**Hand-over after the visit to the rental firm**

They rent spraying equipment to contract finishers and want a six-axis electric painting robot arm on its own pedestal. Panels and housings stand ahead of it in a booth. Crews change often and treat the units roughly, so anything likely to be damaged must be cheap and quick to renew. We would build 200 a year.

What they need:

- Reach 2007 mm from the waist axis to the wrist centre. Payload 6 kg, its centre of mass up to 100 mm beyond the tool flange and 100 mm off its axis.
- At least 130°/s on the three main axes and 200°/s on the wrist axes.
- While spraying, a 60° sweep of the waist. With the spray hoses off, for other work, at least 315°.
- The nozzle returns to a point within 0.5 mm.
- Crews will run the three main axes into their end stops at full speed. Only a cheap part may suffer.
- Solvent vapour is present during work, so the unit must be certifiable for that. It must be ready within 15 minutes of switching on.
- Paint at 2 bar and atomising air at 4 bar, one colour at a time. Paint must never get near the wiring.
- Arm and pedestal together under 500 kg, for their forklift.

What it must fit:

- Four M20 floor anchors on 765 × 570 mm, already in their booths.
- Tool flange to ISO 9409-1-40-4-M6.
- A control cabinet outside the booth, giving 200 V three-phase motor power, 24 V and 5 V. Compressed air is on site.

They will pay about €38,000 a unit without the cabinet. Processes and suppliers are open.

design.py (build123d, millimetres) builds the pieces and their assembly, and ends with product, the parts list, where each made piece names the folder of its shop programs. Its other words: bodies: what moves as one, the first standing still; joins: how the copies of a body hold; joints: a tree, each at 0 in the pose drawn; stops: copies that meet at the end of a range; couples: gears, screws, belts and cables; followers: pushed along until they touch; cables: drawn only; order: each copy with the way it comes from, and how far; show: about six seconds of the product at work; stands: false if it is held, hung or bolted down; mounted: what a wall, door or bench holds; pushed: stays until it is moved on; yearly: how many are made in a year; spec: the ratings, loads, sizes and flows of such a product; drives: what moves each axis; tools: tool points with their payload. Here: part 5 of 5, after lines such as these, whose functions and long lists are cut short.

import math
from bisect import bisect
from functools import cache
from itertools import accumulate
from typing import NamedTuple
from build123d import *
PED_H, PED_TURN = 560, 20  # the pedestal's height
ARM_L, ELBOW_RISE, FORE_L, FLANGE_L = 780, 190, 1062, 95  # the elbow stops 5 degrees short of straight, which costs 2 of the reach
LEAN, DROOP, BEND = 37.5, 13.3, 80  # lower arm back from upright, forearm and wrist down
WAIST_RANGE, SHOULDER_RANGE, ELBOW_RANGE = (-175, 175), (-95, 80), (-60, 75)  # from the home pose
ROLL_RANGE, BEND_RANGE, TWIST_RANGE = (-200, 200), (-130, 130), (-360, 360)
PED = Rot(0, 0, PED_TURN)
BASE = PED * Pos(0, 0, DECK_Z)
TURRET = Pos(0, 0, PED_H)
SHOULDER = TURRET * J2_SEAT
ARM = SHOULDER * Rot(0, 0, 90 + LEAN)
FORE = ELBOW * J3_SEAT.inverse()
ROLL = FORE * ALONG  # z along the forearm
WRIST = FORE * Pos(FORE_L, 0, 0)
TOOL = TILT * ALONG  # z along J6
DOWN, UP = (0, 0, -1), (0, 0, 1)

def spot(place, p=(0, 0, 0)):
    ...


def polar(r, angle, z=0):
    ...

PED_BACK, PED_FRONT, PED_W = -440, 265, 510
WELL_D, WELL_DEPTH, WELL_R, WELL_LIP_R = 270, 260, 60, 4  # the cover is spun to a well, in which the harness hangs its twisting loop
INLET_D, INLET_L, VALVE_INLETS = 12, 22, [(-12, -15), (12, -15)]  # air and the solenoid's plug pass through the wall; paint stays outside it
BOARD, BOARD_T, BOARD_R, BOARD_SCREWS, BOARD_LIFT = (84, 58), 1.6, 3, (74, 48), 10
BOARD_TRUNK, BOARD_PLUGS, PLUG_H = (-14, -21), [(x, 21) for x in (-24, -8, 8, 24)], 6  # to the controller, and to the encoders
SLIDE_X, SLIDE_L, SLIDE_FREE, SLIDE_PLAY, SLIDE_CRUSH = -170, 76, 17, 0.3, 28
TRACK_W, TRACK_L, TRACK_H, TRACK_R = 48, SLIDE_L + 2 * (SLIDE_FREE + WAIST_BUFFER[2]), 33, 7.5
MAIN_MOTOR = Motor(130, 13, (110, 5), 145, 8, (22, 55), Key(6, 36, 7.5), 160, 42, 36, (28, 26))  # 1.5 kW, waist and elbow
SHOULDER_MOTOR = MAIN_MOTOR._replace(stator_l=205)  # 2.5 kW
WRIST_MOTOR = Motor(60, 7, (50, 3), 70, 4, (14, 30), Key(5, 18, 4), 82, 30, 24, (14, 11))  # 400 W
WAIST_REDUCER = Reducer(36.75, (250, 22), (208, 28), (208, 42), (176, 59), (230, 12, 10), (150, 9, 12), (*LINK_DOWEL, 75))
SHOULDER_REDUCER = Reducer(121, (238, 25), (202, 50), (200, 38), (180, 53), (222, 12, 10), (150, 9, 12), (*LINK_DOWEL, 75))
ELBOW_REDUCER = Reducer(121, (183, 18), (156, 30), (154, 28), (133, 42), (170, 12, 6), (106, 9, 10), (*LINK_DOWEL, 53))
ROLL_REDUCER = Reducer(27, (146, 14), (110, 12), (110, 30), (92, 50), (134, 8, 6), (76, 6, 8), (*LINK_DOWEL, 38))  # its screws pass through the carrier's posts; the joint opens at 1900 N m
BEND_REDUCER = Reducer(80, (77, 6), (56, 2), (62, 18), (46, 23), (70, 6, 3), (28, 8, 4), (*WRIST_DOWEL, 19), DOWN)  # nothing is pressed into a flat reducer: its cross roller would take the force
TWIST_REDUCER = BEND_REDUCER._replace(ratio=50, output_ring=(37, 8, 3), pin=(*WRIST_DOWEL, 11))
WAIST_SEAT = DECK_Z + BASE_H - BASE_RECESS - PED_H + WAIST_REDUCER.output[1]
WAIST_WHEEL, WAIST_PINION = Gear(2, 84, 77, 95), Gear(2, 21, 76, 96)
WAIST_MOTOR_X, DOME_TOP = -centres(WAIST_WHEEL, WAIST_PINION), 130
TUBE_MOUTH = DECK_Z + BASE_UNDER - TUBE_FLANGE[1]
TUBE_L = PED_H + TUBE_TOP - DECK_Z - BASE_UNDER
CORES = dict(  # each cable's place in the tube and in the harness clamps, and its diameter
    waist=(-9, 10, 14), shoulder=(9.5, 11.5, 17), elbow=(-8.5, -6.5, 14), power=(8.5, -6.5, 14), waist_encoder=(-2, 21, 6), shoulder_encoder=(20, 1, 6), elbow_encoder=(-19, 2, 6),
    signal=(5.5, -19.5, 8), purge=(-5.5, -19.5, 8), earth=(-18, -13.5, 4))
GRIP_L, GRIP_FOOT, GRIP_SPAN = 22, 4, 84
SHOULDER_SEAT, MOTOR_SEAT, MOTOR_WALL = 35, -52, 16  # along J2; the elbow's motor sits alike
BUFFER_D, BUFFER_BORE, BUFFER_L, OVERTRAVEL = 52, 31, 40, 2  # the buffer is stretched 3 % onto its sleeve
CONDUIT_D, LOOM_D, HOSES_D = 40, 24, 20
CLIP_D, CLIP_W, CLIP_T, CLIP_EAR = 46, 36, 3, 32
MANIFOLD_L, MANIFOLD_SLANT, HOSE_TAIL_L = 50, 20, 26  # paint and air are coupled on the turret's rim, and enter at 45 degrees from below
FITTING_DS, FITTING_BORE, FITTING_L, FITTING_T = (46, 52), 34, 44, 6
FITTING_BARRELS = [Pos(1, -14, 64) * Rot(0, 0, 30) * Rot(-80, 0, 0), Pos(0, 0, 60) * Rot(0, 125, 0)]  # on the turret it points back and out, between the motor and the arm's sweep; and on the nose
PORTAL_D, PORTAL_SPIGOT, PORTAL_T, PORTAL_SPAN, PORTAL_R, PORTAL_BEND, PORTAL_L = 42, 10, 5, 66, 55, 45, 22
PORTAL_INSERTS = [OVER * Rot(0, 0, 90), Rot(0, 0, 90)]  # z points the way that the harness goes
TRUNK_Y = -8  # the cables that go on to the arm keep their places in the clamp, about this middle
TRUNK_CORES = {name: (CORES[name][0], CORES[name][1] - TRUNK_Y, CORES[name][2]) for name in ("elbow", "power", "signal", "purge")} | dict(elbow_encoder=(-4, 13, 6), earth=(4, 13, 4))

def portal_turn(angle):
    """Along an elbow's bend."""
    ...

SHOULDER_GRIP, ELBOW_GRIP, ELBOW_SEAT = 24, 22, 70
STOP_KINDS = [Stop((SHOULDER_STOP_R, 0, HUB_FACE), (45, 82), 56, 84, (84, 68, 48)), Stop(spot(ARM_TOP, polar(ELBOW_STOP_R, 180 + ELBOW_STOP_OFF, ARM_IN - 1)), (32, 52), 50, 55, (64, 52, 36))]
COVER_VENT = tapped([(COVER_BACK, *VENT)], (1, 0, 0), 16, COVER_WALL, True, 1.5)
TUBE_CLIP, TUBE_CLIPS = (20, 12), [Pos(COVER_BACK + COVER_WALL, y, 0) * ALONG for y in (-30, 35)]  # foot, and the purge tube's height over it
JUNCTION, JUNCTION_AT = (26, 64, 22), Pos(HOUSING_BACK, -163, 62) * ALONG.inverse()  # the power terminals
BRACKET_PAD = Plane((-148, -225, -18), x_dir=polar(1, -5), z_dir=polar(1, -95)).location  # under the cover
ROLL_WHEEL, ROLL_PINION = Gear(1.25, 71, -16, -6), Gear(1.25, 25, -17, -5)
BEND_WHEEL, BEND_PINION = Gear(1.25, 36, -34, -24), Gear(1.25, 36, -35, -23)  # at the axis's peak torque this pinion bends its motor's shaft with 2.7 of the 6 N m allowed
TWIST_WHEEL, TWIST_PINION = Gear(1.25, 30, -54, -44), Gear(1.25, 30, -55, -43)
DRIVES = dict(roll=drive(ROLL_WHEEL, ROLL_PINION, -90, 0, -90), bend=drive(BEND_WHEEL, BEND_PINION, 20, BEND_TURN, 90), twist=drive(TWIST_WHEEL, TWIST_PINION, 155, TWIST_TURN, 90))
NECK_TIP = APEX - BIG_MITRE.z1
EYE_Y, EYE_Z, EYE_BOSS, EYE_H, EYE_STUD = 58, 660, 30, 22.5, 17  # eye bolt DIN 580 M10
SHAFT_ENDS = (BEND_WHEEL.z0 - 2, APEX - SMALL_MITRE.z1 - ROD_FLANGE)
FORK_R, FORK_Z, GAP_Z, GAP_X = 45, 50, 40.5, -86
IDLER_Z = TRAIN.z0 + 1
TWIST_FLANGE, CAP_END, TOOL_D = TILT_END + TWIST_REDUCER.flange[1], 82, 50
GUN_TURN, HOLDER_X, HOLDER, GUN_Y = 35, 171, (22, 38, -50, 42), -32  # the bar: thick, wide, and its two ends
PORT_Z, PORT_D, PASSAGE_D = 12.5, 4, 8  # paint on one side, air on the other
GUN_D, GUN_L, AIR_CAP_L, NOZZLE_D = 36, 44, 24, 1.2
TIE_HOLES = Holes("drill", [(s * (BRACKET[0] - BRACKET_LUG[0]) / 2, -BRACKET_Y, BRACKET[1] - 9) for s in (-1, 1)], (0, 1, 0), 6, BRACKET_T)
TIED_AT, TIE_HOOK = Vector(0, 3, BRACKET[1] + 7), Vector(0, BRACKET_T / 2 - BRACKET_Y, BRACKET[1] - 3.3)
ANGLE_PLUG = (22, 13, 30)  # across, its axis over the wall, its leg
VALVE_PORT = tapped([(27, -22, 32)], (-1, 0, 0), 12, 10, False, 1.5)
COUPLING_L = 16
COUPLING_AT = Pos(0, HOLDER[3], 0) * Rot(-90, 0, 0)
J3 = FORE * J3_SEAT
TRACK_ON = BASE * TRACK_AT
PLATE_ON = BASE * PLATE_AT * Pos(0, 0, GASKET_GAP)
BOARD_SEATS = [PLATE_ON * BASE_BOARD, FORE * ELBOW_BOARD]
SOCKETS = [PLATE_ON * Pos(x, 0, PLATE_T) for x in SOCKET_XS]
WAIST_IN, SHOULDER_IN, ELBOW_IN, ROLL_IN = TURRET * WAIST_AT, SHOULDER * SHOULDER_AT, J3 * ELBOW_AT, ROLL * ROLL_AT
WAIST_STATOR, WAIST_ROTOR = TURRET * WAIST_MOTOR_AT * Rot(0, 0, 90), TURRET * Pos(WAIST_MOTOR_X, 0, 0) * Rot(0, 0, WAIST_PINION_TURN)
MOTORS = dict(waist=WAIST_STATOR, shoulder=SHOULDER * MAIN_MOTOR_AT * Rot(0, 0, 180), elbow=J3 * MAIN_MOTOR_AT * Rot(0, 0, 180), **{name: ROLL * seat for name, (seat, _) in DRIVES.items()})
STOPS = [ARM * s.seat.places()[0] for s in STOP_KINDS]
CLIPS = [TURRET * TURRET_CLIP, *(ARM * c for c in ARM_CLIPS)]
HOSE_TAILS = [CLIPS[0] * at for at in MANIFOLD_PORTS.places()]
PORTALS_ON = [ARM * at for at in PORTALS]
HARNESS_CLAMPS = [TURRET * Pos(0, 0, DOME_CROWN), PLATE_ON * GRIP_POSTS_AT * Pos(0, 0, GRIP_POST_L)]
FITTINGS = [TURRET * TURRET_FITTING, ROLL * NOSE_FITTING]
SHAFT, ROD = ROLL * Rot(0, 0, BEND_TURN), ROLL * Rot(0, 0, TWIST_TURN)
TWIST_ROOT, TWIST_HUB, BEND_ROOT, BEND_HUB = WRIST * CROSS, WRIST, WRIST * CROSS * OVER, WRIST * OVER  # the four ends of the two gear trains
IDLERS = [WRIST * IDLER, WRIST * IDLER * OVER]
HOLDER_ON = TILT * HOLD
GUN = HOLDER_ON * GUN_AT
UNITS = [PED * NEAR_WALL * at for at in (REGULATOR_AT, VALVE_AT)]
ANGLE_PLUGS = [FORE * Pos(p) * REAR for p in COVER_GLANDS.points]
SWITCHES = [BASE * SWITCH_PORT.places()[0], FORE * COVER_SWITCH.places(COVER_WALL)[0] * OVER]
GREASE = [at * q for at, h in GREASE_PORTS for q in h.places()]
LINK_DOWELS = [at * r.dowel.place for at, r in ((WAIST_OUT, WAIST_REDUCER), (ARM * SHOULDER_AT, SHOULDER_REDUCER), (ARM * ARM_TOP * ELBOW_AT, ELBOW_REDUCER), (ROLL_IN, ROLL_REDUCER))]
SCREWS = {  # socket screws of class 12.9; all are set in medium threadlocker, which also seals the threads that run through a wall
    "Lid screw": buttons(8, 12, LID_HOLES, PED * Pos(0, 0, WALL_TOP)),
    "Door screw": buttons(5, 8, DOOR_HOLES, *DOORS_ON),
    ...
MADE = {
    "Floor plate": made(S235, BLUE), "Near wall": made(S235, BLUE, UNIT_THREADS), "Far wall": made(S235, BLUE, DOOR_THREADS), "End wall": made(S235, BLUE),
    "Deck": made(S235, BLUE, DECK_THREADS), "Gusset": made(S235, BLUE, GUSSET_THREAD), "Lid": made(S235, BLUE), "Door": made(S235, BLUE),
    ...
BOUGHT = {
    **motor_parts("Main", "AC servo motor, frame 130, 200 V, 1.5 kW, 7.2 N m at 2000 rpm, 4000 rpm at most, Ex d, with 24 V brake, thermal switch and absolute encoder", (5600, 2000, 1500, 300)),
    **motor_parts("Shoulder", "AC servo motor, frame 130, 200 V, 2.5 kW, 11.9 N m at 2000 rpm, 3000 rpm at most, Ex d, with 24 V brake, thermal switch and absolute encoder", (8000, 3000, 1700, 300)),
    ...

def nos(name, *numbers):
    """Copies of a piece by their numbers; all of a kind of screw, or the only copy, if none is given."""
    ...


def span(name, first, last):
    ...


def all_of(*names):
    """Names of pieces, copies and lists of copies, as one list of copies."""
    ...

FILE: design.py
def fixed(prefix, k=1):
    return [f"{prefix} {part}-{k}" for part in ("stator", "brake", "encoder")]


BODIES = {
    "base": [],
    "stop slide": all_of("Stop slide"),
    "turret": all_of("Turret", "Waist reducer case", "Waist O-ring", "Waist case screw", "Waist seal", "Harness clamp-1", span("Harness screw", 1, 2), "Motor guard", "Guard screw", fixed("Main"), fixed("Shoulder"), span("Motor screw", 1, 8), nos("Grease plug", 1, 3, 4), "Earth screw-2", "Shoulder reducer case", "Shoulder O-ring", "Shoulder case screw", "Hose manifold", span("Hose tail", 1, 2), "Clip screw-1", "Conduit inlet", span("Fitting screw", 1, 2)),
    "waist wheel": all_of("Waist reducer input", "Waist wheel", "Waist wheel screw"),
    "waist rotor": all_of("Main rotor-1", "Waist pinion", "Waist set screw"),
    "shoulder rotor": all_of("Shoulder rotor", "Shoulder reducer input"),
    "lower arm": all_of("Lower arm", "Shoulder reducer carrier", "Elbow reducer carrier", "Shoulder output screw", "Elbow output screw", span("Shoulder washer", 1, 9), span("Elbow washer", 1, 9), nos("Earth screw", 3, 5), "Shoulder cap", "Elbow cap", "Cap screw", "Lower clamp plate", "Upper clamp plate", "Clamp plate screw", "Harness inlet", "Harness outlet", "Harness elbow screw", span("Conduit clip", 1, 3), span("Clip screw", 2, 4), "Stop sleeve", "Stop screw", "Elbow stop sleeve", "Elbow stop screw", span("Buffer", 1, 2), span("Link dowel", 2, 3)),
    "elbow": all_of("Elbow housing", "Elbow reducer case", "Elbow O-ring", "Elbow case screw", fixed("Main", 2), span("Motor screw", 9, 12), span("Grease plug", 5, 8), *(fixed("Wrist", k) for k in (1, 2, 3)), "Wrist motor screw", "Cover gasket", "Motor cover", "Cover screw", "Cable bracket", "Bracket screw", span("Cable tie", 1, 2), "Power terminals", "Junction screw", "Earth screw-4", span("Angle gland", 1, 3), "Purge vent", "Pressure switch-2", span("Tube clip", 1, 2), "Pinion bearing outer", "Encoder board-2", span("Board post", 5, 8), span("Board screw", 5, 8), "Roll reducer case", "Roll O-ring", "Nose", "Nose screw", "Roll seal", "Conduit fitting", span("Fitting screw", 3, 4)),
    "elbow rotor": all_of("Main rotor-2", "Elbow reducer input"),
    "roll wheel": all_of("Roll reducer input", "Roll wheel", "Roll wheel screw", "Shaft bearing outer-3"),
    **{f"{name} rotor": all_of(f"Wrist rotor-{k}", f"{name.title()} pinion", f"Pinion set screw-{k}", *["Pinion bearing inner"] * (name == "roll")) for k, name in enumerate(DRIVES, 1)},
    "forearm": all_of("Forearm", "Roll reducer output", "Forearm screw", "Root bearing outer", "Root strap", "Hose eye", "Wrist neck", "Neck screw", span("Shaft bearing outer", 1, 2), span("Washer screw", 5, 8), "Fork", "Fork bolt", "Trunnion-1", span("Trunnion screw", 1, 4), "Bend sleeve", "Sleeve screw", nos("Cross bearing outer", 1, 2, 5, 6), span("Idler pin", 1, 2), span("Idler bearing inner", 1, 2), span("Wrist gasket", 1, 2), span("Wrist cover", 1, 2), "Wrist cover screw", "Bend reducer case", "Bend case screw", "Tilt bearing outer", "Wear sleeve", "Link dowel-4", span("Neck dowel", 1, 2), span("Grease plug", 9, 14)),
    "bend shaft": all_of("Bend shaft", "Bend wheel", "Shaft collar", "Shaft mitre gear", span("Shaft key", 1, 2), span("Hub set screw", 1, 3), span("Shaft bearing inner", 1, 3), "Root bearing inner", span("Rod bearing outer", 1, 2), span("Guide bush", 1, 2)),
    "bend cross shaft": all_of("Bend cross shaft", "Cross mitre gear", "Hub set screw-4", span("Cross key", 3, 4), span("Cross bearing inner", 5, 6), "Bend spacer", "Train gear-3", "Washer screw-3"),
    "bend idler": all_of("Idler gear-2", "Idler bearing outer-2"),
    "bend input": all_of("Bend reducer input", "Train gear-4", "Washer screw-4"),
    "twist shaft": all_of("Twist shaft", "Twist wheel", "Small mitre gear-1", span("Twist key", 1, 2), span("Small set screw", 1, 2), span("Rod bearing inner", 1, 2)),
    "twist cross shaft": all_of("Twist cross shaft-1", "Small mitre gear-2", "Twist key-3", "Small set screw-3", "Cross key-1", span("Cross bearing inner", 1, 2), "Twist spacer-1", "Train gear-1", "Washer screw-1"),
    "twist idler": all_of("Idler gear-1", "Idler bearing outer-1"),
    "twist hub shaft": all_of("Twist cross shaft-2", "Small mitre gear-3", "Twist key-4", "Small set screw-4", "Cross key-2", span("Cross bearing inner", 3, 4), "Twist spacer-2", "Train gear-2", "Washer screw-2"),
    "wrist": all_of("Tilt housing", "Bend reducer output", "Bend output screw", "Trunnion-2", span("Trunnion screw", 5, 8), span("Cross bearing outer", 3, 4), "Tilt bearing inner", "Twist reducer case", "Wrist cap", "Wrist cap screw", "Bend seal", "Twist seal", "Wrist dowel-1", "Shaft bearing outer-4", span("Grease plug", 15, 16)),
    "twist input": all_of("Twist reducer input", "Twist mitre gear", "Small set screw-5", "Shaft bearing inner-4"),
    "flange": all_of("Tool flange", "Twist reducer output", "Wrist dowel-2", "Flange screw", "Tool dowel", "Gun post", "Holder dowel", "Post screw", "Gun holder", "Holder screw", "Gun", "Air cap", "Gun screw", "Loom coupling", "Coupling screw", span("Coupling O-ring", 1, 2), span("Gun O-ring", 1, 2)),
}


def way(place, along=UP):
    return list(spot(Location((0, 0, 0), place.orientation), along))


def hinge(name, on, moves, place, z=0, limits=None, posed=0):
    joint = {"name": name, "type": "hinge", "on": on, "moves": moves, "at": list(spot(place, (0, 0, z))), "axis": way(place)}
    return joint | ({"range": [round(v - posed, 1) for v in limits]} if limits else {})


def spins(name, on, place, z):
    return hinge(name, on, name, place, z)


def geared_to(follows, driver, ratio, *between, **more):
    return {"follows": follows, "drive": driver, "ratio": ratio, "between": all_of(*between), **more}


def pair(wheel, pinion):
    return -wheel.teeth / pinion.teeth

JOINTS = [
    hinge("waist", "base", "turret", TURRET, WAIST_SEAT, WAIST_RANGE, -PED_TURN),
    hinge("shoulder", "turret", "lower arm", SHOULDER, SHOULDER_SEAT, SHOULDER_RANGE, LEAN),
    hinge("elbow", "lower arm", "elbow", J3, ELBOW_SEAT, ELBOW_RANGE, -LEAN - DROOP),
    hinge("roll", "elbow", "forearm", ROLL_IN, 20, ROLL_RANGE),
    hinge("bend", "forearm", "wrist", WRIST, 0, BEND_RANGE, -BEND),
    hinge("twist", "wrist", "flange", TOOL, TWIST_FLANGE + 10, TWIST_RANGE),
    {"name": "stop slide", "type": "slide", "on": "base", "moves": "stop slide", "at": list(spot(TRACK_ON, (0, 0, -TRACK_H / 2))), "axis": way(BASE, (0, 1, 0)), "range": [-SLIDE_FREE, SLIDE_FREE]},
    spins("waist wheel", "turret", TURRET, 50), spins("waist rotor", "turret", WAIST_ROTOR, DOME_TOP + 10),
    spins("shoulder rotor", "turret", SHOULDER, MOTOR_SEAT - 10), spins("elbow rotor", "elbow", J3, MOTOR_SEAT - 10),
    spins("roll wheel", "elbow", ROLL_IN, 20), *(spins(f"{name} rotor", "elbow", MOTORS[name], -5) for name in DRIVES),
    spins("bend shaft", "forearm", ROLL, NECK_TIP - 7), spins("bend cross shaft", "forearm", BEND_ROOT, FORK_Z), spins("bend idler", "forearm", IDLERS[1], IDLER_Z + 3), spins("bend input", "forearm", WRIST, -FORK_Z),
    spins("twist shaft", "forearm", ROLL, SHAFT_ENDS[1] - 1), spins("twist cross shaft", "forearm", TWIST_ROOT, GAP_Z), spins("twist idler", "forearm", IDLERS[0], IDLER_Z + 3),
    spins("twist hub shaft", "forearm", WRIST, GAP_Z), spins("twist input", "wrist", TOOL, TWIST_FLANGE),
]
COUPLES = [
    geared_to("waist wheel", "waist", WAIST_REDUCER.ratio, "Waist reducer input", "Waist reducer carrier", unit=True),
    geared_to("waist rotor", "waist wheel", pair(WAIST_WHEEL, WAIST_PINION), "Waist pinion", "Waist wheel"),
    geared_to("shoulder rotor", "shoulder", SHOULDER_REDUCER.ratio, "Shoulder reducer input", "Shoulder reducer carrier", unit=True),
    geared_to("elbow rotor", "elbow", -ELBOW_REDUCER.ratio, "Elbow reducer input", "Elbow reducer carrier", unit=True),
    geared_to("roll wheel", "roll", -ROLL_REDUCER.ratio, "Roll reducer input", "Roll reducer output", unit=True),
    geared_to("roll rotor", "roll wheel", pair(ROLL_WHEEL, ROLL_PINION), "Roll pinion", "Roll wheel"),
    geared_to("bend input", "bend", -BEND_REDUCER.ratio, "Bend reducer input", "Bend reducer output", unit=True),
    geared_to("bend idler", "bend input", 1, "Idler gear-2", "Train gear-4"),
    geared_to("bend cross shaft", "bend idler", -1, "Train gear-3", "Idler gear-2"),
    geared_to("bend shaft", "bend cross shaft", 1, "Shaft mitre gear", "Cross mitre gear"),
    geared_to("bend rotor", "bend shaft", pair(BEND_WHEEL, BEND_PINION), "Bend pinion", "Bend wheel"),
    geared_to("twist input", "twist", -TWIST_REDUCER.ratio, "Twist reducer input", "Twist reducer output", unit=True),
    geared_to("twist hub shaft", "twist input", -1, "Small mitre gear-3", "Twist mitre gear"),
    geared_to("twist idler", "twist hub shaft", -1, "Idler gear-1", "Train gear-2"),
    geared_to("twist cross shaft", "twist idler", -1, "Train gear-1", "Idler gear-1"),
    geared_to("twist shaft", "twist cross shaft", 1, "Small mitre gear-1", "Small mitre gear-2"),
    geared_to("twist rotor", "twist shaft", pair(TWIST_WHEEL, TWIST_PINION), "Twist pinion", "Twist wheel"),
]


def seats(prefix, k, shaft, housing):
    return [[f"{prefix} bearing inner-{k}", shaft, "press"], [f"{prefix} bearing outer-{k}", housing, "press"]]


WALLS = ["Near wall-1", "Far wall-1", "End wall-1", "End wall-2"]
JOINS = [
    *([wall, plate, "weld"] for wall in WALLS for plate in ("Floor plate-1", "Deck-1") if (wall, plate) != ("End wall-1", "Deck-1")),  # MIG fillets; the gussets are welded from below
    *([side, end, "weld"] for side in WALLS[:2] for end in WALLS[2:]),
    *([f"Gusset-{k}", WALLS[w], "weld"] for k, walls in enumerate(((0, 2), (0, 3), (1, 3), (1, 2)), 1) for w in walls),
    *([f"Deck leg-{k}", plate, "weld"] for k, wall in enumerate((1, 1, 0, 0), 1) for plate in ("Floor plate-1", WALLS[wall], "Deck-1")),
    *([dowel, "Deck-1", "press"] for dowel in all_of("Foot dowel", "Diamond dowel")), ["Tool dowel-1", "Tool flange-1", "press"], ["Holder dowel-1", "Gun post-1", "press"],
    ["Blanking plug-1", "Near wall-1", "press"], ["Entry grommet-1", "Far wall-1", "press"], *([tie, "Cable bracket-1", "tie"] for tie in span("Cable tie", 1, 2)),
    ["Buffer-1", "Stop sleeve-1", "press"], ["Buffer-2", "Elbow stop sleeve-1", "press"], *([f"Waist buffer-{k}", "Base-1", "glue"] for k in (1, 2)), *([f"Tube clip-{k}", "Motor cover-1", "glue"] for k in (1, 2)),
    ["Waist seal-1", "Turret-1", "press"], ["Roll seal-1", "Nose-1", "press"], ["Bend seal-1", "Tilt housing-1", "press"], ["Twist seal-1", "Wrist cap-1", "press"], ["Wear sleeve-1", "Forearm-1", "press"],
    *([f"Link dowel-{k}", f"{name}-1", "press"] for k, name in enumerate(("Waist reducer carrier", "Shoulder reducer carrier", "Elbow reducer carrier", "Roll reducer output"), 1)),
    ["Neck dowel-1", "Forearm-1", "press"], ["Neck dowel-2", "Wrist neck-1", "press"], ["Wrist dowel-1", "Tilt housing-1", "press"], ["Wrist dowel-2", "Tool flange-1", "press"],
    ["Root strap-1", "Forearm-1", "tie"],  # only snug: it stays with the loom, and the forearm rolls in it
    *([bush, "Bend shaft-1", "glue"] for bush in span("Guide bush", 1, 2)), *([pin, "Fork-1", "press"] for pin in span("Idler pin", 1, 2)),
    # on the two long shafts, which are ground h6, the inner rings are a push fit with retaining compound
    *seats("Shaft", 1, "Bend shaft-1", "Wrist neck-1"), *seats("Shaft", 2, "Bend shaft-1", "Wrist neck-1"), *([ring, "Bend shaft-1", "press"] for ring in ("Root bearing inner-1", "Shaft bearing inner-3")),
    *(j for k in (1, 2) for j in seats("Rod", k, "Twist shaft-1", "Bend shaft-1") + seats("Idler", k, f"Idler pin-{k}", f"Idler gear-{k}")),
    *(j for k, (shaft, sleeve) in enumerate((("Twist cross shaft-1", "Trunnion-1"), ("Twist cross shaft-2", "Trunnion-2"), ("Bend cross shaft-1", "Bend sleeve-1"))) for n in (1, 2) for j in seats("Cross", 2 * k + n, shaft, sleeve)),
    *seats("Tilt", 1, "Trunnion-2", "Fork-1"), *seats("Shaft", 4, "Twist mitre gear-1", "Tilt housing-1"), *seats("Pinion", 1, "Roll pinion-1", "Elbow housing-1"),
]


# ---------------------------------------------------------------- order of assembly
def put(place, along, travel, *names):
    return {"put": all_of(*names), "from": way(place, along), "travel": travel}


def start(*names):
    return {"put": all_of(*names)}


def screw_in(name, *numbers):
    s, numbers = SCREWS[name], numbers or range(1, len(SCREWS[name].places) + 1)
    return put(s.places[numbers[0] - 1], UP, s.length + 2, nos(name, *numbers))


def built(name, steps, place, along, travel):
    """A group that is built aside, and then put in."""
    return [{"group": name, "steps": steps}, {"put": [f"@{name}"], "from": way(place, along), "travel": travel}]


def bearing(prefix, k):
    return [f"{prefix} bearing inner-{k}", f"{prefix} bearing outer-{k}"]


def motor(prefix, k=1):
    return [*fixed(prefix, k), f"{prefix} rotor-{k}"]


def reducer(prefix, output):
    return start(*(f"{prefix} reducer {part}" for part in ("case", output, "input")))


def board_steps(k):
    at, numbers = BOARD_SEATS[k - 1], range(4 * k - 3, 4 * k + 1)
    return [put(at, UP, 8, nos("Board post", *numbers)), put(at, UP, 20, f"Encoder board-{k}"), screw_in("Board screw", *numbers)]


def stop_steps(k, name):
    return [*built(f"stop {k}", [start(f"{name} sleeve"), put(STOPS[k - 1], UP, BUFFER_L + 2, f"Buffer-{k}")], STOPS[k - 1], UP, STOP_KINDS[k - 1].seat.depth + 10), screw_in(f"{name} screw")]


def plug_steps(*numbers):
    return [put(GREASE[k - 1], UP, 40, f"Grease plug-{k}") for k in numbers]


def port_step(side, name):
    """Down behind the turret, forward under its disc, and into a side of the base."""
    return {"put": all_of(name), "path": [way(PED, (0, 14 * side, 0)), way(PED, (-110, 0, 0)), [0, 0, 180]]}


def dowel_step(k):
    return put(LINK_DOWELS[k - 1], UP, 10, f"Link dowel-{k}")


def cartridge(k, at, sleeve, shaft, ring, gear, grub, keyed):
    """A cross shaft in its sleeve, with two bearings, the spacer ring between them, and its mitre gear."""
    return [start(sleeve), put(at, DOWN, 10, bearing("Cross", 2 * k - 1)), put(at, DOWN, 50, shaft), put(at, UP, 45, ring), put(at, UP, 20, bearing("Cross", 2 * k)), *keyed, put(at, DOWN, 25, gear), screw_in(*grub)]


def motor_steps(k, name, *pinion):
    """A wrist motor with its pinion."""
    return [*built(f"{name} motor", [start(motor("Wrist", k)), *pinion, screw_in("Pinion set screw", k)], ROLL, DOWN, 110), screw_in("Wrist motor screw", *range(4 * k - 3, 4 * k + 1))]


def train_steps(at, k, ends):
    """An idler and the two gears that it joins."""
    return [put(at, UP, 12, f"Idler pin-{k}"), *built(f"idler {k}", [start(f"Idler gear-{k}"), put(at, UP, 10, bearing("Idler", k))], at, UP, 15), put(at, UP, 15, nos("Train gear", *ends)), screw_in("Washer screw", *ends, 4 + k),
            put(at, UP, 30, f"Wrist gasket-{k}"), put(at, UP, 30, f"Wrist cover-{k}"), screw_in("Wrist cover screw", *range(4 * k - 3, 4 * k + 1)), *plug_steps(9 + 2 * k, 10 + 2 * k)]


UPWARD, KEY_SIDE, AHEAD, BEHIND = Pos(), (0, 1, 0), (1, 0, 0), (-1, 0, 0)
# The pedestal is welded, machined and painted first. The waist is built on the bench, on the upturned turret, so all its screws are driven from above; then it is turned over and lowered on the deck.
# The cable tube's flange, the turret's harness clamp, the lower arm's two caps, the motors' flanges, the flat reducers' flanges and the reducers' output faces are bedded in flange sealant.
ORDER = [
    start("Floor plate"), put(UPWARD, UP, 20, "Far wall"), put(UPWARD, UP, 560, "End wall-2"), put(UPWARD, UP, 560, "End wall-1"), put(UPWARD, UP, 20, span("Deck leg", 1, 4)), put(UPWARD, UP, 240, "Deck"), put(UPWARD, UP, 560, "Near wall"), put(UPWARD, UP, 20, span("Gusset", 1, 4)),
    put(UPWARD, UP, 20, "Foot dowel", "Diamond dowel"), put(PED, KEY_SIDE, 10, "Entry grommet"),
    *built("waist", [
        start("Turret"), put(UPWARD, DOWN, 110, "Waist seal"), put(UPWARD, UP, 10, "Harness clamp-1"), screw_in("Harness screw", 1, 2), screw_in("Earth screw", 2),
        *built("waist reducer", [reducer("Waist", "carrier"), dowel_step(1), put(UPWARD, UP, 50, "Waist O-ring"), put(UPWARD, UP, 10, "Waist wheel"), screw_in("Waist wheel screw")], UPWARD, DOWN, 80), screw_in("Waist case screw"),
        *built("base", [
            start("Base"), put(UPWARD, UP, 40, span("Waist buffer", 1, 2), "Stop slide"), put(UPWARD, UP, 80, "Stop keeper"), screw_in("Keeper screw"), *plug_steps(2), put(PLATE_ON, UP, 10, "Connector gasket"),
            *built("connector plate", [
                start("Connector plate"), put(PLATE_ON, UP, 25, "Signal socket", "Power socket"), screw_in("Socket screw"), *board_steps(1),
                put(PLATE_ON, DOWN, 10, span("Harness post", 1, 2)), put(PLATE_ON, DOWN, 10, "Harness clamp-2"), screw_in("Harness screw", 3, 4)], PLATE_ON, UP, 140), screw_in("Plate screw")], UPWARD, DOWN, 80),
        screw_in("Waist output screw"), put(UPWARD, DOWN, TUBE_L + 2, "Cable tube"), screw_in("Tube screw"), screw_in("Earth screw", 1),
        put(UPWARD, DOWN, 10, "Deck gasket"), put(UPWARD, DOWN, 10, "Deck cover"), screw_in("Deck cover screw")], UPWARD, UP, 220 + WELL_DEPTH),
    screw_in("Foot bolt"), port_step(1, "Purge inlet"), port_step(-1, "Relief valve"), port_step(-1, "Pressure switch-1"),
    *({"put": nos(name), "path": [[0, 0, 1], way(PED, (s * PED_FRONT, 0, 0))]} for name, s in (("Lid", -1), ("Front lid", 1))), screw_in("Lid screw"), put(PED, KEY_SIDE, 10, span("Door", 1, 2)), screw_in("Door screw"),
    *built("waist motor", [start(motor("Main")), put(UPWARD, DOWN, 50, "Waist pinion"), screw_in("Waist set screw")], UPWARD, UP, 60), screw_in("Motor screw", 1, 2, 3, 4),
    *plug_steps(1, 3, 4),
    {"put": ["Conduit inlet-1"], "path": [[0, 0, 2], [0, -200, 0]]}, screw_in("Fitting screw", 1, 2), *built("manifold", [start("Hose manifold"), put(HOSE_TAILS[0], UP, 10, span("Hose tail", 1, 2))], UPWARD, UP, 30), screw_in("Clip screw", 1), put(UPWARD, UP, 20, "Motor guard"), screw_in("Guard screw"),
    *built("shoulder reducer", [reducer("Shoulder", "carrier"), dowel_step(2), put(SHOULDER, DOWN, 80, "Shoulder O-ring")], SHOULDER, UP, 120), screw_in("Shoulder case screw"),
    put(SHOULDER, DOWN, 130, motor("Shoulder")), screw_in("Motor screw", 5, 6, 7, 8),
    *built("lower arm", [start("Lower arm"), screw_in("Earth screw", 3), screw_in("Earth screw", 5), *stop_steps(1, "Stop"), *stop_steps(2, "Elbow stop"), put(ARM, DOWN, 15, "Harness outlet"), screw_in("Harness elbow screw", 3, 4)], ARM, UP, 70),
    put(ARM, UP, 10, span("Shoulder washer", 1, 9)), screw_in("Shoulder output screw"),
    *built("elbow", [
        start("Elbow housing"), *built("elbow reducer", [reducer("Elbow", "carrier"), dowel_step(3), put(J3, DOWN, 115, "Elbow O-ring")], J3, UP, 150), screw_in("Elbow case screw"),
        *plug_steps(5, 6, 7, 8), put(J3, DOWN, 110, motor("Main", 2)), screw_in("Motor screw", 9, 10, 11, 12)], J3, DOWN, 70),
    put(ARM, UP, 10, span("Elbow washer", 1, 9)), screw_in("Elbow output screw"),
    put(ARM, UP, 10, "Shoulder cap", "Elbow cap"), screw_in("Cap screw"), put(ARM, UP, 30, "Lower clamp plate", "Upper clamp plate"), screw_in("Clamp plate screw"),
    put(ARM, UP, 15, "Harness inlet"), screw_in("Harness elbow screw", 1, 2), put(ARM, UP, 20, span("Conduit clip", 1, 3)), screw_in("Clip screw", 2, 3, 4),
    *built("forearm", [
        start("Forearm"), put(ROLL, DOWN, 55, "Wear sleeve"), put(ROLL, UP, 10, "Neck dowel-1"),
        *built("shafts", [
            start("Wrist neck"), put(ROLL, UP, 20, "Neck dowel-2"), put(ROLL, UP, 18, bearing("Shaft", 1)), put(ROLL, UP, 10, bearing("Shaft", 2)), screw_in("Washer screw", 7, 8),
            *built("bend shaft", [start("Bend shaft"), put(ROLL, DOWN, 350, "Guide bush-1"), put(ROLL, UP, 350, "Guide bush-2"), put(ROLL, UP, 45, "Shaft collar"), screw_in("Hub set screw", 2)], ROLL, DOWN, 200),
            put(SHAFT, KEY_SIDE, 6, "Shaft key-2"), put(ROLL, UP, 20, "Shaft mitre gear"), screw_in("Hub set screw", 3),
            *built("twist shaft", [start("Twist shaft"), put(ROLL, UP, 20, bearing("Rod", 1)), put(ROD, KEY_SIDE, 5, "Twist key-2"), put(ROLL, UP, 15, "Small mitre gear-1"), screw_in("Small set screw", 2)], ROLL, UP, 990)], ROLL, UP, 800),
        screw_in("Neck screw"), put(ROLL, DOWN, 155, bearing("Root", 1)), *built("nose", [start("Nose"), put(ROLL, UP, 12, "Roll seal")], ROLL, DOWN, 185),
        *built("roll reducer", [reducer("Roll", "output"), dowel_step(4), put(ROLL, DOWN, 20, "Roll O-ring")], ROLL, DOWN, 150), screw_in("Forearm screw"),
        *built("roll wheel", [start("Roll wheel"), put(ROLL, DOWN, 10, bearing("Shaft", 3))], ROLL, DOWN, 75), screw_in("Roll wheel screw"),
        put(SHAFT, KEY_SIDE, 6, "Shaft key-1"), put(ROLL, DOWN, 40, "Bend wheel"), screw_in("Hub set screw", 1), put(ROLL, DOWN, 25, bearing("Rod", 2)), put(ROD, KEY_SIDE, 5, "Twist key-1"), put(ROLL, DOWN, 20, "Twist wheel"), screw_in("Small set screw", 1)], ROLL, UP, 100),
    screw_in("Nose screw"), put(ROLL, UP, 45, "Fork"), screw_in("Fork bolt"), *plug_steps(9, 10),
    *built("tilt housing", [start("Tilt housing"), put(WRIST, DOWN, 20, "Wrist dowel-1"), put(WRIST, DOWN, 10, "Bend seal"), *plug_steps(15, 16)], WRIST, AHEAD, 110),
    put(WRIST, DOWN, 35, "Bend reducer case", "Bend reducer output", "Bend reducer input"), screw_in("Bend case screw"), screw_in("Bend output screw"),
    *built("twist root", cartridge(1, TWIST_ROOT, "Trunnion-1", "Twist cross shaft-1", "Twist spacer-1", "Small mitre gear-2", ("Small set screw", 3), [put(WRIST, KEY_SIDE, 5, "Twist key-3")]) + [put(WRIST, KEY_SIDE, 5, "Cross key-1")], WRIST, UP, 45), screw_in("Trunnion screw", 1, 2, 3, 4),
    *built("twist hub", cartridge(2, TWIST_HUB, "Trunnion-2", "Twist cross shaft-2", "Twist spacer-2", "Small mitre gear-3", ("Small set screw", 4), [put(WRIST, KEY_SIDE, 5, "Twist key-4")]) + [put(WRIST, KEY_SIDE, 5, "Cross key-2"), put(WRIST, DOWN, 45, bearing("Tilt", 1))], WRIST, UP, 45), screw_in("Trunnion screw", 5, 6, 7, 8),
    *built("bend root", cartridge(3, BEND_ROOT, "Bend sleeve", "Bend cross shaft", "Bend spacer", "Cross mitre gear", ("Hub set screw", 4), [put(WRIST, KEY_SIDE, 5, span("Cross key", 3, 4))]), WRIST, DOWN, 40), screw_in("Sleeve screw"),
    *train_steps(IDLERS[0], 1, (1, 2)), *train_steps(IDLERS[1], 2, (3, 4)),
    *built("twist reducer", [
        reducer("Twist", "output"), *built("twist mitre gear", [start("Twist mitre gear"), put(TOOL, UP, 28, bearing("Shaft", 4))], TOOL, DOWN, 15), screw_in("Small set screw", 5)], TOOL, UP, 45),
    *built("wrist cap", [start("Wrist cap"), put(TOOL, UP, 10, "Twist seal")], TOOL, UP, 30), screw_in("Wrist cap screw"),
    *built("tool flange", [start("Tool flange"), put(TOOL, DOWN, 10, "Wrist dowel-2"), put(TOOL, UP, 10, "Tool dowel")], TOOL, UP, 20), screw_in("Flange screw"),
    put(TOOL, UP, 12, "Gun post"), screw_in("Post screw"), put(TOOL, UP, 10, "Holder dowel"), put(TOOL, UP, 10, "Gun holder"), screw_in("Holder screw"),
    put(GUN, UP, 10, span("Gun O-ring", 1, 2)), put(GUN, UP, 10, "Gun", "Air cap"), screw_in("Gun screw"),
    put(HOLDER_ON, KEY_SIDE, 10, span("Coupling O-ring", 1, 2)), put(HOLDER_ON, KEY_SIDE, 10, "Loom coupling"), screw_in("Coupling screw"),
    *motor_steps(1, "roll", *built("roll pinion", [start("Roll pinion"), put(ROLL, DOWN, 50, bearing("Pinion", 1))], ROLL, UP, 30)),
    *motor_steps(2, "bend", put(ROLL, UP, 30, "Bend pinion")), *motor_steps(3, "twist", put(ROLL, UP, 30, "Twist pinion")),
    *board_steps(2), put(ROLL, DOWN, 20, "Power terminals"), screw_in("Junction screw"), screw_in("Earth screw", 4), put(ROLL, DOWN, 110, "Cover gasket"),
    *built("motor cover", [
        start("Motor cover"), put(ROLL, UP, 150, "Pressure switch-2", span("Tube clip", 1, 2)), put(ROLL, DOWN, 12, span("Angle gland", 1, 3), "Purge vent"),
        put(FORE * BRACKET_PAD, UP, 10, "Cable bracket"), screw_in("Bracket screw")], ROLL, DOWN, 110), screw_in("Cover screw"), {"put": span("Cable tie", 1, 2), "in_place": "wound"},
    put(FITTINGS[1], UP, 10, "Conduit fitting"), screw_in("Fitting screw", 3, 4), put(ROLL, KEY_SIDE, EYE_STUD + 2, "Hose eye"), {"put": ["Root strap-1"], "in_place": "wound"},
    put(UNITS[0], UP, 10, "Blanking plug"), put(UNITS[0], UP, 10, "Regulator", "Gauge", "Gauge dial"), put(UNITS[1], UP, 70, "Valve block"), screw_in("Unit screw"), put(UNITS[1], AHEAD, 12, "Air fitting"),
]


# ---------------------------------------------------------------- cables and hoses
def via(body_name, place, *points):
    """Points of a cable's way on one body: x, y, z, and its heading there if that is fixed."""
    return [(body_name, Vector(spot(place, p[:3])), Vector(way(place, p[3:])).normalized() if p[3:] else None) for p in points]


def quarter(body_name, place, corner, into, out, r=40):
    """A quarter circle that rounds a corner of the way."""
    into, out, turns = Vector(into), Vector(out), [polar(1, a) for a in (0, 30, 60, 90)]
    return via(body_name, place, *((*(Vector(corner) + into * r * (sin - 1) + out * r * (1 - cos)), *(into * cos + out * sin)) for cos, sin, _ in turns))


def headed(points):
    chord = lambda k: (points[k + 1][1] - points[k][1]).normalized()
    return [(b, p, d or (chord(k - 1) + chord(k)).normalized()) for k, (b, p, d) in enumerate(points)]


def abreast(points, first, last, across, over, *_):
    """The same way for a cable that lies beside it in a bundle. The bundle twists gently between its ends: across points along first at its start, and along last at its end."""
    points, sides, last, out = headed(points), [Vector(first)], Vector(last), []
    for (*_, a), (*_, b) in zip(points, points[1:]):
        sides.append(sides[-1] - (a + b) * (sides[-1].dot(b) / (1 + a.dot(b))))
    twist = math.atan2(sides[-1].cross(last).dot(points[-1][2]), sides[-1].dot(last))
    run = [0, *accumulate((b[1] - a[1]).length for a, b in zip(points, points[1:]))]
    for (b, p, d), side, u in zip(points, sides, (s / run[-1] for s in run)):
        x, y, _ = spot(Rot(0, 0, math.degrees(twist) * u * u * (3 - 2 * u)), (across, over, 0))
        off = side * x + d.cross(side) * y
        out.append((b, p + off, (d + d.cross(off) * (6 * u * (1 - u) * twist / run[-1])).normalized()))
    return out


def cable(d, finish, *legs):
    return {"d": d, "finish": finish, "through": [[b, [round(v, 2) for v in p], [round(v, 4) for v in heading]] for b, p, heading in headed([p for leg in legs for p in leg])]}


def socket_pin(k, x, y):
    return via("base", SOCKETS[k], (x, y, -18, *DOWN))


def board_plug(k, at, along=UP):
    return via(("base", "elbow")[k], BOARD_SEATS[k], (*at, BOARD_LIFT + BOARD_T + PLUG_H, *along))


def motor_plug(name, body_name, kind, which, turn=0):
    """The end on a motor's power (0) or encoder (1) plug: into its mouth, or from one side."""
    x, _, z = kind.plugs[which]
    r = kind.plug[0] * (0.5, 0.36)[which]
    end = {0: (x, 0, z, *BEHIND), "side": (x - r, r, z, 0, -1, 0), "rear": (x - r, 0, z - r, *UP)}[turn]
    return via(body_name, MOTORS[name], end)


def in_clamp(k, z, x=0, y=0, *_):
    return via(("turret", "base")[k], HARNESS_CLAMPS[k], (x, y, z, *UP))


def in_portal(k, out):
    """Between the flange and the mouth of one of the arm's two elbows: outward (1) or inward (-1)."""
    places = [*(portal_turn(PORTAL_BEND * n / 2) for n in range(3)), portal_turn(PORTAL_BEND) * Pos(0, 0, PORTAL_L)]
    return [p for at in places for p in via("lower arm", PORTALS_ON[k] * at, (0, 0, 0, 0, 0, out))][::out]


def earth_lug(k, out):
    return via(("base", "turret", "lower arm", "elbow", "lower arm")[k], SCREWS["Earth screw"].places[k], (0, 0, 3, 0, 0, out))


def out_of_gland(k):
    return via("elbow", ANGLE_PLUGS[k], (0, 0, -9, *DOWN))


def in_clip(k, x=0, ahead=1):
    return via("lower arm" if k else "turret", CLIPS[k], (x, 0, CLIP_D / 2, ahead, 0, 0))


def fitting_end(k, end, ahead):
    return via(("turret", "elbow")[k], FITTINGS[k] * FITTING_BARRELS[k], (0, 0, end * FITTING_L / 2, 0, 0, ahead))


def onto_hose_tail(k):
    return via("turret", HOSE_TAILS[k], (0, 0, HOSE_TAIL_L, *DOWN))


def terminal(y):
    return via("elbow", FORE * JUNCTION_AT, (0, y, JUNCTION[2], *UP))


def in_base(*points):
    return via("base", BASE, *points)


def in_cover(*points):
    return via("elbow", FORE, *points)


def on_turret(*points):
    return via("turret", TURRET, *points)


def on_arm(*points):
    return via("lower arm", ARM, *points)


def into_gland(k):
    return via("elbow", ANGLE_PLUGS[k], (ANGLE_PLUG[2], 0, ANGLE_PLUG[1], *BEHIND))


# The harness hangs in a U in the well under the base, rises through the waist, and crosses the shoulder in a conduit of its own. It runs up inside the lower arm, and from its inner face to the Cable bracket.
U_R, U_TOP, U_DEPTH, U_WAY = 68, Vector(82, -56, 86), 314, Vector(polar(1, 146))  # the loop in the well
U_FOOT = U_TOP - (0, 0, U_DEPTH)
U_BEND = [*quarter("base", BASE, U_FOOT, DOWN, U_WAY, U_R), *quarter("base", BASE, U_FOOT + U_WAY * 2 * U_R, U_WAY, UP, U_R)[1:]]
WAIST_LOOP = ([*in_clamp(1, GRIP_L), *quarter("base", BASE, U_TOP, AHEAD, DOWN, U_R), *U_BEND, *on_turret((0, 0, TUBE_MOUTH - PED_H - 10, *UP)), *in_clamp(0, 0)], way(HARNESS_CLAMPS[1], AHEAD), AHEAD)
# The shoulder's conduit is held only at its two ends. It is 800 long, and keeps a radius of 120 over the whole range; a ring guards it where it passes the turret's rim.
SHOULDER_LOOP = headed([*fitting_end(0, -1, -1), *on_turret((-148, -163, 184), (-167, -232, 176), (-147, -301, 159), (-92, -349, 145)),
                        *on_arm((-11, 176, 370), (-38, 119, 374), (-44, 39, 369), (-16, -23, 349), (36, -58, 315)), *in_portal(0, -1)[:1]])
WEAR_RING = [(b, p + d * s, d) for b, p, d in SHOULDER_LOOP[5:6] for s in (-22, 22)]
INSERT_SIDES = [way(at * insert, AHEAD) for at, insert in zip(PORTALS_ON, PORTAL_INSERTS)]
TO_THE_ARM = ([*in_clamp(0, GRIP_L, 0, TRUNK_Y), *on_turret((-2, -14, 170), (-8, -31, 188), (-21, -57, 196)), *fitting_end(0, 1, -1), *SHOULDER_LOOP, *in_portal(0, -1)[1:]], AHEAD, INSERT_SIDES[0])
UP_THE_ARM = ([*via("lower arm", PORTALS_ON[0], (0, 0, -PORTAL_SPIGOT, *DOWN)), *on_arm((132, -47, 170), (150, -54, 147), (185, -62, 133), (263, -58, 146)), *quarter("lower arm", PORTALS_ON[1], (0, 0, -PORTAL_SPIGOT - 54), polar(1, 150), UP, 54)], *INSERT_SIDES)
# Across the elbow 480 hang free between the outlet and the first tie. Over the elbow's range those two lie from 420 to 160 apart, and the loop keeps a radius of 70.
TIED = via("elbow", FORE * BRACKET_PAD, *((x, TIED_AT.Y, TIED_AT.Z, *BEHIND) for x, *_ in TIE_HOLES.points[::-1]))
ELBOW_LOOP = ([*in_portal(1, 1), *on_arm((519, -46, -14), (574, -29, -68), (632, 22, -87)), *in_cover((25, -311, -65), (-47, -312, -30)), *TIED], INSERT_SIDES[1], way(FORE))
UP_THE_WAIST = {name: [*in_clamp(1, 0, *core), *abreast(*WAIST_LOOP, *core), *in_clamp(0, GRIP_L, *core)] for name, core in CORES.items()}
TO_ARM, IN_ARM, OVER_ELBOW = ({name: abreast(*leg, *core) for name, core in TRUNK_CORES.items()} for leg in (TO_THE_ARM, UP_THE_ARM, ELBOW_LOOP))
TRUNK = {name: [*UP_THE_WAIST[name], *TO_ARM[name][1 + (name == "elbow_encoder"):], *IN_ARM[name], *OVER_ELBOW[name]] for name in TRUNK_CORES}
# Paint and air cross the shoulder in their own sleeve, only a few centimetres behind the wiring's conduit, and go up the outside of the arm in a second conduit, with the gun's earth wire beside them.
HOSE_LOOP = [*in_clip(0, MANIFOLD_L / 2), *on_arm((-102, 43, 224), (-75, -22, 222), (-25, -44, 222), (46, -25, 224), (99, -9, 231)), *in_clip(1, CLIP_W / 2, -1)]
UPPER_CONDUIT = [*in_clip(1, CLIP_W / 2, -1), *in_clip(1, -CLIP_W / 2, -1), *on_arm((303, -4, 227), (387, -8, 227), (465, -28, 228)), *in_clip(2), *in_clip(3, 0, -1),
                 *on_arm((712, 54, 229), (772, 34, 232), (812, -24, 237), (824, -104, 224)), *fitting_end(1, -1, 1)]
CUFF = on_arm((474, -29, 228, *polar(1, -7)), (506, -32, 229, *polar(1, -2)))  # a wrap of tape below the upper clamp plate
LOOM = [*fitting_end(1, 1, 1), *via("elbow", FORE, (179, 22, 62), (250, 66, 30), (335, 90, 8)), *via("forearm", FORE, (500, 81, 0), (EYE_Z, EYE_Y + EYE_H, 0, *AHEAD), (782, 58, -40), (902, 54, -52), (1017, 67, -25)),
        *via("wrist", FORE, (1104, 50, -4), (1144, -14, 0)), *via("flange", HOLDER_ON * COUPLING_AT, (0, 0, COUPLING_L, *DOWN))]
SLEEVE_MOUTH = PED * Pos(-262, -290, 478) * Rot(0, 25, 0)  # where the valve's three tubes enter their guard sleeve

# The cabinet, the paint pot and the air supply stand outside the booth and are left out with their leads. The cables and the air come in by the far wall; the paint is coupled outside the pedestal, at the regulator.
# 200 V three-phase from six fused servo amplifiers. Each motor's cable has three phases, earth, a brake pair and a thermal switch pair.
#   Waist and elbow, 9 A (peak 27) in 2.5 mm2, 14 across, and shoulder, 14 A (42) in 6 mm2, 17 across: the Power socket's nine large poles -> one unbroken cable to each motor.
#   Roll, bend and twist, 2.8 A (8.4) each in 0.75 mm2: nine small poles -> power trunk of 18 cores, 14 across, and 11 without its sheath in the cover -> Power terminals (20 of 24 ways) -> three motor leads.
#   With six brake pairs, and one pair for the six thermal switches in series, 23 of the 24 small poles are taken.
# 24 V from the cabinet's brake relays: 0.9 A for each large brake, 0.3 A for each wrist brake.
# 5 V, 0.15 A for each encoder, and its RS-485 pair: Signal socket -> Encoder board-1 -> waist, shoulder and elbow; signal trunk -> Encoder board-2 -> roll, bend and twist.
# 3.6 V, 50 uA for each encoder, from the 2.4 Ah lithium AA cell on each board keeps the turn counts while the cabinet is off. A 0.47 F capacitor on the board holds them for 25 minutes while the cell is changed.
# Earth: Power socket -> base, which is bolted to the pedestal; Power socket -> turret -> lower arm -> a wire in the upper conduit and loom -> the tag on the Loom coupling -> gun holder and gun, which meet on bare faces. The power trunk earths the elbow housing.
# Purge: the inlet's regulator holds the base at 8 kPa, and its relief valve opens at 12. Both plugs' sealed hoods are purged through their inserts.
#   About 30 l/min go by an 8 x 6 tube from the floor of the well to the foot of the sealed lower arm, and by a second from its top to the top front of the motor cover; they sweep the wrist motors, and leave by the 4 kPa vent low at its back.
# 24 V, 10 mA: the pressure switches of base and cover, the vent's flow switch and the thermal switches lie in the cabinet's two-channel stop chain with the stop buttons and the booth door; any of them drops the contactors and all brakes.
#   The cover gets its air only through the arm, so its switch watches both. A timer keeps 200 V, brakes and 5 V off until all three purge switches have been closed for 12 minutes: at least 240 l, five changes of the 46 l in base, arm and cover.
# Paint stands at the gun's needle at 2 bar, from the regulator. 24 V, 0.1 A from the cabinet opens the air valve; its air lifts the needle and atomises.
LEAD_BLACK, LEAD_GREY, LEAD_GREEN, LEAD_EARTH = "black rubber", "#8d8a86 plastic", "#1f4a2a plastic", "#8fb020 plastic"
CABLES = [
    cable(14, LEAD_BLACK, socket_pin(1, -8, -10), UP_THE_WAIST["waist"], on_turret((-7, 20, 195), (-14, 52, 238), (-46, 72, 258)), motor_plug("waist", "turret", MAIN_MOTOR, 0, "side")),
    cable(17, LEAD_BLACK, socket_pin(1, 3, -24), UP_THE_WAIST["shoulder"], on_turret((1, 47, 209), (-16, 130, 238), (6, 204, 256)), motor_plug("shoulder", "turret", SHOULDER_MOTOR, 0)),
    cable(14, LEAD_BLACK, socket_pin(1, -8, 7), TRUNK["elbow"], in_cover((-243, -280, -69), (-215, -215, -160)), motor_plug("elbow", "elbow", MAIN_MOTOR, 0)),
    cable(14, LEAD_BLACK, socket_pin(1, 4, 19), TRUNK["power"], in_cover((-238, -272, 10)), into_gland(0)),
    cable(8, LEAD_BLACK, socket_pin(0, 0, 20), TRUNK["signal"], in_cover((-256, -278, 0)), into_gland(1)),
    cable(8, LEAD_BLACK, UP_THE_WAIST["purge"][9:], TO_ARM["purge"][1:], IN_ARM["purge"][:3]),
    cable(8, LEAD_BLACK, on_arm((690, 20, 160, *BEHIND), (560, 0, 162), (472, -16, 156)), IN_ARM["purge"][-1:], OVER_ELBOW["purge"], in_cover((-274, -278, -25)), into_gland(2)),
    cable(4, LEAD_EARTH, socket_pin(1, 4, 36), in_base((-150, -78, 122), (-96, -76, 118), (-58, -34, 122)), earth_lug(0, -1)),
    cable(4, LEAD_EARTH, socket_pin(1, -8, 36), in_base((-160, -40, 116)), UP_THE_WAIST["earth"], on_turret((-23, -20, 173), (-33, -41, 169)), earth_lug(1, -1)),
    cable(4, LEAD_EARTH, earth_lug(1, 1), on_turret((-18, -44, 149), (-9, -44, 176)), TO_ARM["earth"][4:], IN_ARM["earth"][:1], on_arm((127, -26, 165), (96, -20, 148), (55, -20, 140)), earth_lug(2, -1)),  # tied along the trunks; these ties are not drawn
    cable(3, LEAD_EARTH, earth_lug(4, 1), on_arm((190, 18, 232), (174, -8, 240)), via("lower arm", CLIPS[1], (CLIP_W / 2, 0, CLIP_D / 2 + 13, *BEHIND)), UPPER_CONDUIT[2:], LOOM),
    cable(6, LEAD_GREEN, socket_pin(0, 0, 0), in_base((-176, 8, 80)), board_plug(0, BOARD_TRUNK, DOWN)),
    cable(4, LEAD_BLACK, via("base", SWITCHES[0], (0, 0, -10, *DOWN)), in_base((-165, -58, 122), (-181, -19, 115)), via("base", SOCKETS[0], (0, 30, -18, *UP))),
    cable(6, LEAD_GREEN, board_plug(0, BOARD_PLUGS[1]), UP_THE_WAIST["waist_encoder"], on_turret((-23, 37, 227), (-32, 60, 323)), motor_plug("waist", "turret", MAIN_MOTOR, 1, "side")),
    cable(6, LEAD_GREEN, board_plug(0, BOARD_PLUGS[0]), in_base((-178, 7, 68), (-169, -35, 84), (-148, -60, 83)), UP_THE_WAIST["shoulder_encoder"], on_turret((22, 42, 189), (14, 130, 205), (15, 275, 244)), motor_plug("shoulder", "turret", SHOULDER_MOTOR, 1)),
    cable(6, LEAD_GREEN, board_plug(0, BOARD_PLUGS[2]), TRUNK["elbow_encoder"], in_cover((-226, -265, -72), (-189, -208, -230)), motor_plug("elbow", "elbow", MAIN_MOTOR, 1)),
    # the air valve's lead is a branch of the cabinet's signal plug, whose hood is left out
    cable(5, LEAD_BLACK, via("base", SOCKETS[0], (0, 22, 14, *UP)), via("base", PED, (-330, -40, 480), (-366, -130, 506)), via("base", UNITS[1], (*VALVE_INLETS[1], -INLET_L, *UP))),
    # In the motor cover. Only the power and signal trunks go from the cover to the housing; their service loops let it come off 160 without unplugging.
    cable(11, LEAD_BLACK, out_of_gland(0), in_cover((-210, -166, 33), (-190, -135, 40), (-200, -67, 48), (-190, -48, 50), (-166, -36, 50), (-132, -44, 51), (-115, -72, 53)), via("elbow", FORE * JUNCTION_AT, (0, JUNCTION[1] / 2, 14, 0, -1, 0))),
    cable(8, LEAD_BLACK, out_of_gland(1), in_cover((-198, -168, -22), (-187, -92, -47), (-175, -70, -50), (-154, -62, -50), (-134, -71, -52), (-126, -96, -56), (-162, -160, -50), (-150, -183, -22)), board_plug(1, BOARD_TRUNK, DOWN)),
    cable(8, LEAD_BLACK, out_of_gland(2), in_cover((-217, -168, -29), (-202, -140, -20), (-224, -84, -4)), *(via("elbow", FORE * at, (0, 0, TUBE_CLIP[1], *KEY_SIDE)) for at in TUBE_CLIPS), in_cover((-200, 78, 0), (-125, 78, 0, *AHEAD))),
    cable(3, LEAD_BLACK, out_of_gland(1), in_cover((-218, -142, -3), (-202, -82, -40), (-174, -52, -40)), via("elbow", SWITCHES[1], (0, 0, 52, *DOWN))),
    cable(3, LEAD_BLACK, out_of_gland(1), in_cover((-220, -155, 22)), via("elbow", FORE * COVER_VENT.places()[0], (0, 6, -8, *UP))),
    cable(4, LEAD_EARTH, terminal(-20), in_cover((-158, -196, 20), (-140, -180, -52)), earth_lug(3, -1)),

    cable(7, LEAD_BLACK, terminal(-10), in_cover((-162, -162, 38), (-146, -132, 4)), motor_plug("roll", "elbow", WRIST_MOTOR, 0)),
    cable(7, LEAD_BLACK, terminal(0), in_cover((-198, -131, 46), (-216, -58, 14), (-208, 34, -20), (-190, 72, -15), (-154, 84, -26)), motor_plug("bend", "elbow", WRIST_MOTOR, 0)),
    cable(7, LEAD_BLACK, terminal(10), in_cover((-194, -124, 64), (-230, -60, 40), (-222, 30, 24), (-206, 56, 22), (-164, 84, 30)), motor_plug("twist", "elbow", WRIST_MOTOR, 0)),
    cable(5, LEAD_GREEN, board_plug(1, BOARD_PLUGS[1]), in_cover((-178, -132, -4)), motor_plug("roll", "elbow", WRIST_MOTOR, 1)),
    cable(5, LEAD_GREEN, board_plug(1, BOARD_PLUGS[0]), in_cover((-186, -120, -22), (-214, -62, -18), (-224, 22, -36)), motor_plug("bend", "elbow", WRIST_MOTOR, 1, "rear")),
    cable(5, LEAD_GREEN, board_plug(1, BOARD_PLUGS[3]), in_cover((-186, -120, 20), (-210, -62, 28), (-224, 22, 36)), motor_plug("twist", "elbow", WRIST_MOTOR, 1, "rear")),
    # Air, in its guard sleeve, and paint go from the pedestal to the Hose manifold, round the shoulder's hub, up the arm, and in a loom to the gun. The two thin air tubes are spares, and end plugged at the manifold.
    # These outside hoses are cut for work between the pedestal's front and its right; for panels straight ahead they still need another way out of the pedestal. While they are on, the controller's safety-rated zone, which also holds in jog, keeps the waist from -50 to 20, and the wrist within 45, of this pose.
    # For mastering, or for work outside that zone, they come off at the manifold and the Loom coupling. The harness has slack for the whole ranges.
    cable(8, "#c8702a plastic", via("base", UNITS[1] * VALVE_PORT.places()[0], (0, 0, 42, *UP)), via("base", SLEEVE_MOUTH, (2, 0, -5, *AHEAD))),
    *(cable(6, LEAD_BLACK, via("base", UNITS[1], (24.5, 26, 32 - y, *AHEAD), (72, 4, 33 - y)), via("base", SLEEVE_MOUTH, (2, y, 4, *AHEAD))) for y in (-4, 4)),
    cable(22, "#2c2a28 rubber", via("base", SLEEVE_MOUTH, (0, 0, 0, *AHEAD)), via("base", PED, (-160, -292, 444), (-84, -292, 482)), onto_hose_tail(0)),
    cable(8, "white plastic", via("base", UNITS[0], (42, -39, 35, *AHEAD)), via("base", PED, (-260, -292, 330), (-135, -292, 294), (-74, -292, 345), (-62, -292, 450)), onto_hose_tail(1)),
    cable(HOSES_D, "#2c2a28 rubber", HOSE_LOOP),
    cable(CONDUIT_D, LEAD_GREY, SHOULDER_LOOP), cable(CONDUIT_D + 10, "black plastic", WEAR_RING),
    cable(CONDUIT_D, LEAD_GREY, UPPER_CONDUIT), cable(CONDUIT_D + 3, "black plastic", CUFF),
    cable(LOOM_D, "black rubber", LOOM),
]


FLOWS = [  # from the hose coupling to the nozzle, and to the ring round it
    {"of": medium, "bar": bar, "in": list(spot(HOLDER_ON, (0, HOLDER[3] + COUPLING_L - 1, s * PORT_Z))), "out": list(spot(GUN, (x, 0, GUN_L + AIR_CAP_L - 7))), "bore": 1}
    for medium, bar, s, x in (("paint", 2, -1, 0), ("air", 4, 1, 2))]


def driven(joint, stator, rated, peak, speed, **more):
    return {"joint": joint, "by": [stator, stator.replace("stator", "rotor")], "rated": rated, "peak": peak, "speed": speed, "brake": True, **more}


product = {
    "name": "Six-axis spray-painting robot on a pedestal",
    "yearly": 200,
    "pieces": {name: {"folder": name.lower().replace(" ", "_"), **piece} for name, piece in MADE.items()} | BOUGHT,
    "bodies": BODIES,
    "joins": JOINS,
    "joints": JOINTS,
    "couples": COUPLES,
    "followers": [{"joint": "stop slide", "between": ["Stop slide-1", "Turret-1"], "pushed": True}],
    "stops": [{"joint": "stop slide", "at": s * SLIDE_FREE, "between": ["Stop slide-1", f"Waist buffer-{k}"]} for k, s in ((1, -1), (2, 1))],
    "drives": [
        driven("waist", "Main stator-1", 890, 2450, 148), driven("shoulder", "Shoulder stator-1", 1220, 3600, 148), driven("elbow", "Main stator-2", 600, 1500, 148),
        driven("roll", "Wrist stator-1", 72, 215, 222), driven("bend", "Wrist stator-2", 31, 66, 222, **{"with": "roll"}), driven("twist", "Wrist stator-3", 22, 50, 360, **{"with": "bend"})],
    "tools": [{"on": "Tool flange-1", "at": list(spot(TOOL, (0, 0, FLANGE_L))), "payload_kg": 6}],
    "cables": CABLES,
    "order": ORDER,
    "show": [
        {"move": {"waist": 15, "shoulder": -45, "elbow": 35, "roll": 25, "bend": 15, "twist": 45}, "seconds": 1.4},
        {"move": {"waist": -40, "shoulder": -45, "elbow": 35, "roll": -25, "bend": 15, "twist": -45}, "seconds": 1.2},
        {"move": {"waist": -40, "shoulder": -75, "elbow": 72, "roll": -25, "bend": 45, "twist": -45}, "seconds": 0.8},
        {"move": {"waist": 15, "shoulder": -75, "elbow": 72, "roll": 25, "bend": 45, "twist": 45}, "seconds": 1.2},
        {"move": {"waist": 0, "shoulder": 0, "elbow": 0, "roll": 0, "bend": 0, "twist": 0}, "seconds": 1.4}],
    "stands": False,
    "mounted": ["Floor plate-1"],
    "spec": {"grams": 410000, "mates": [["Tool flange-1", "PCD 40"]], "flows": FLOWS},  # estimated: 250 kg of robot and 160 of pedestal
}
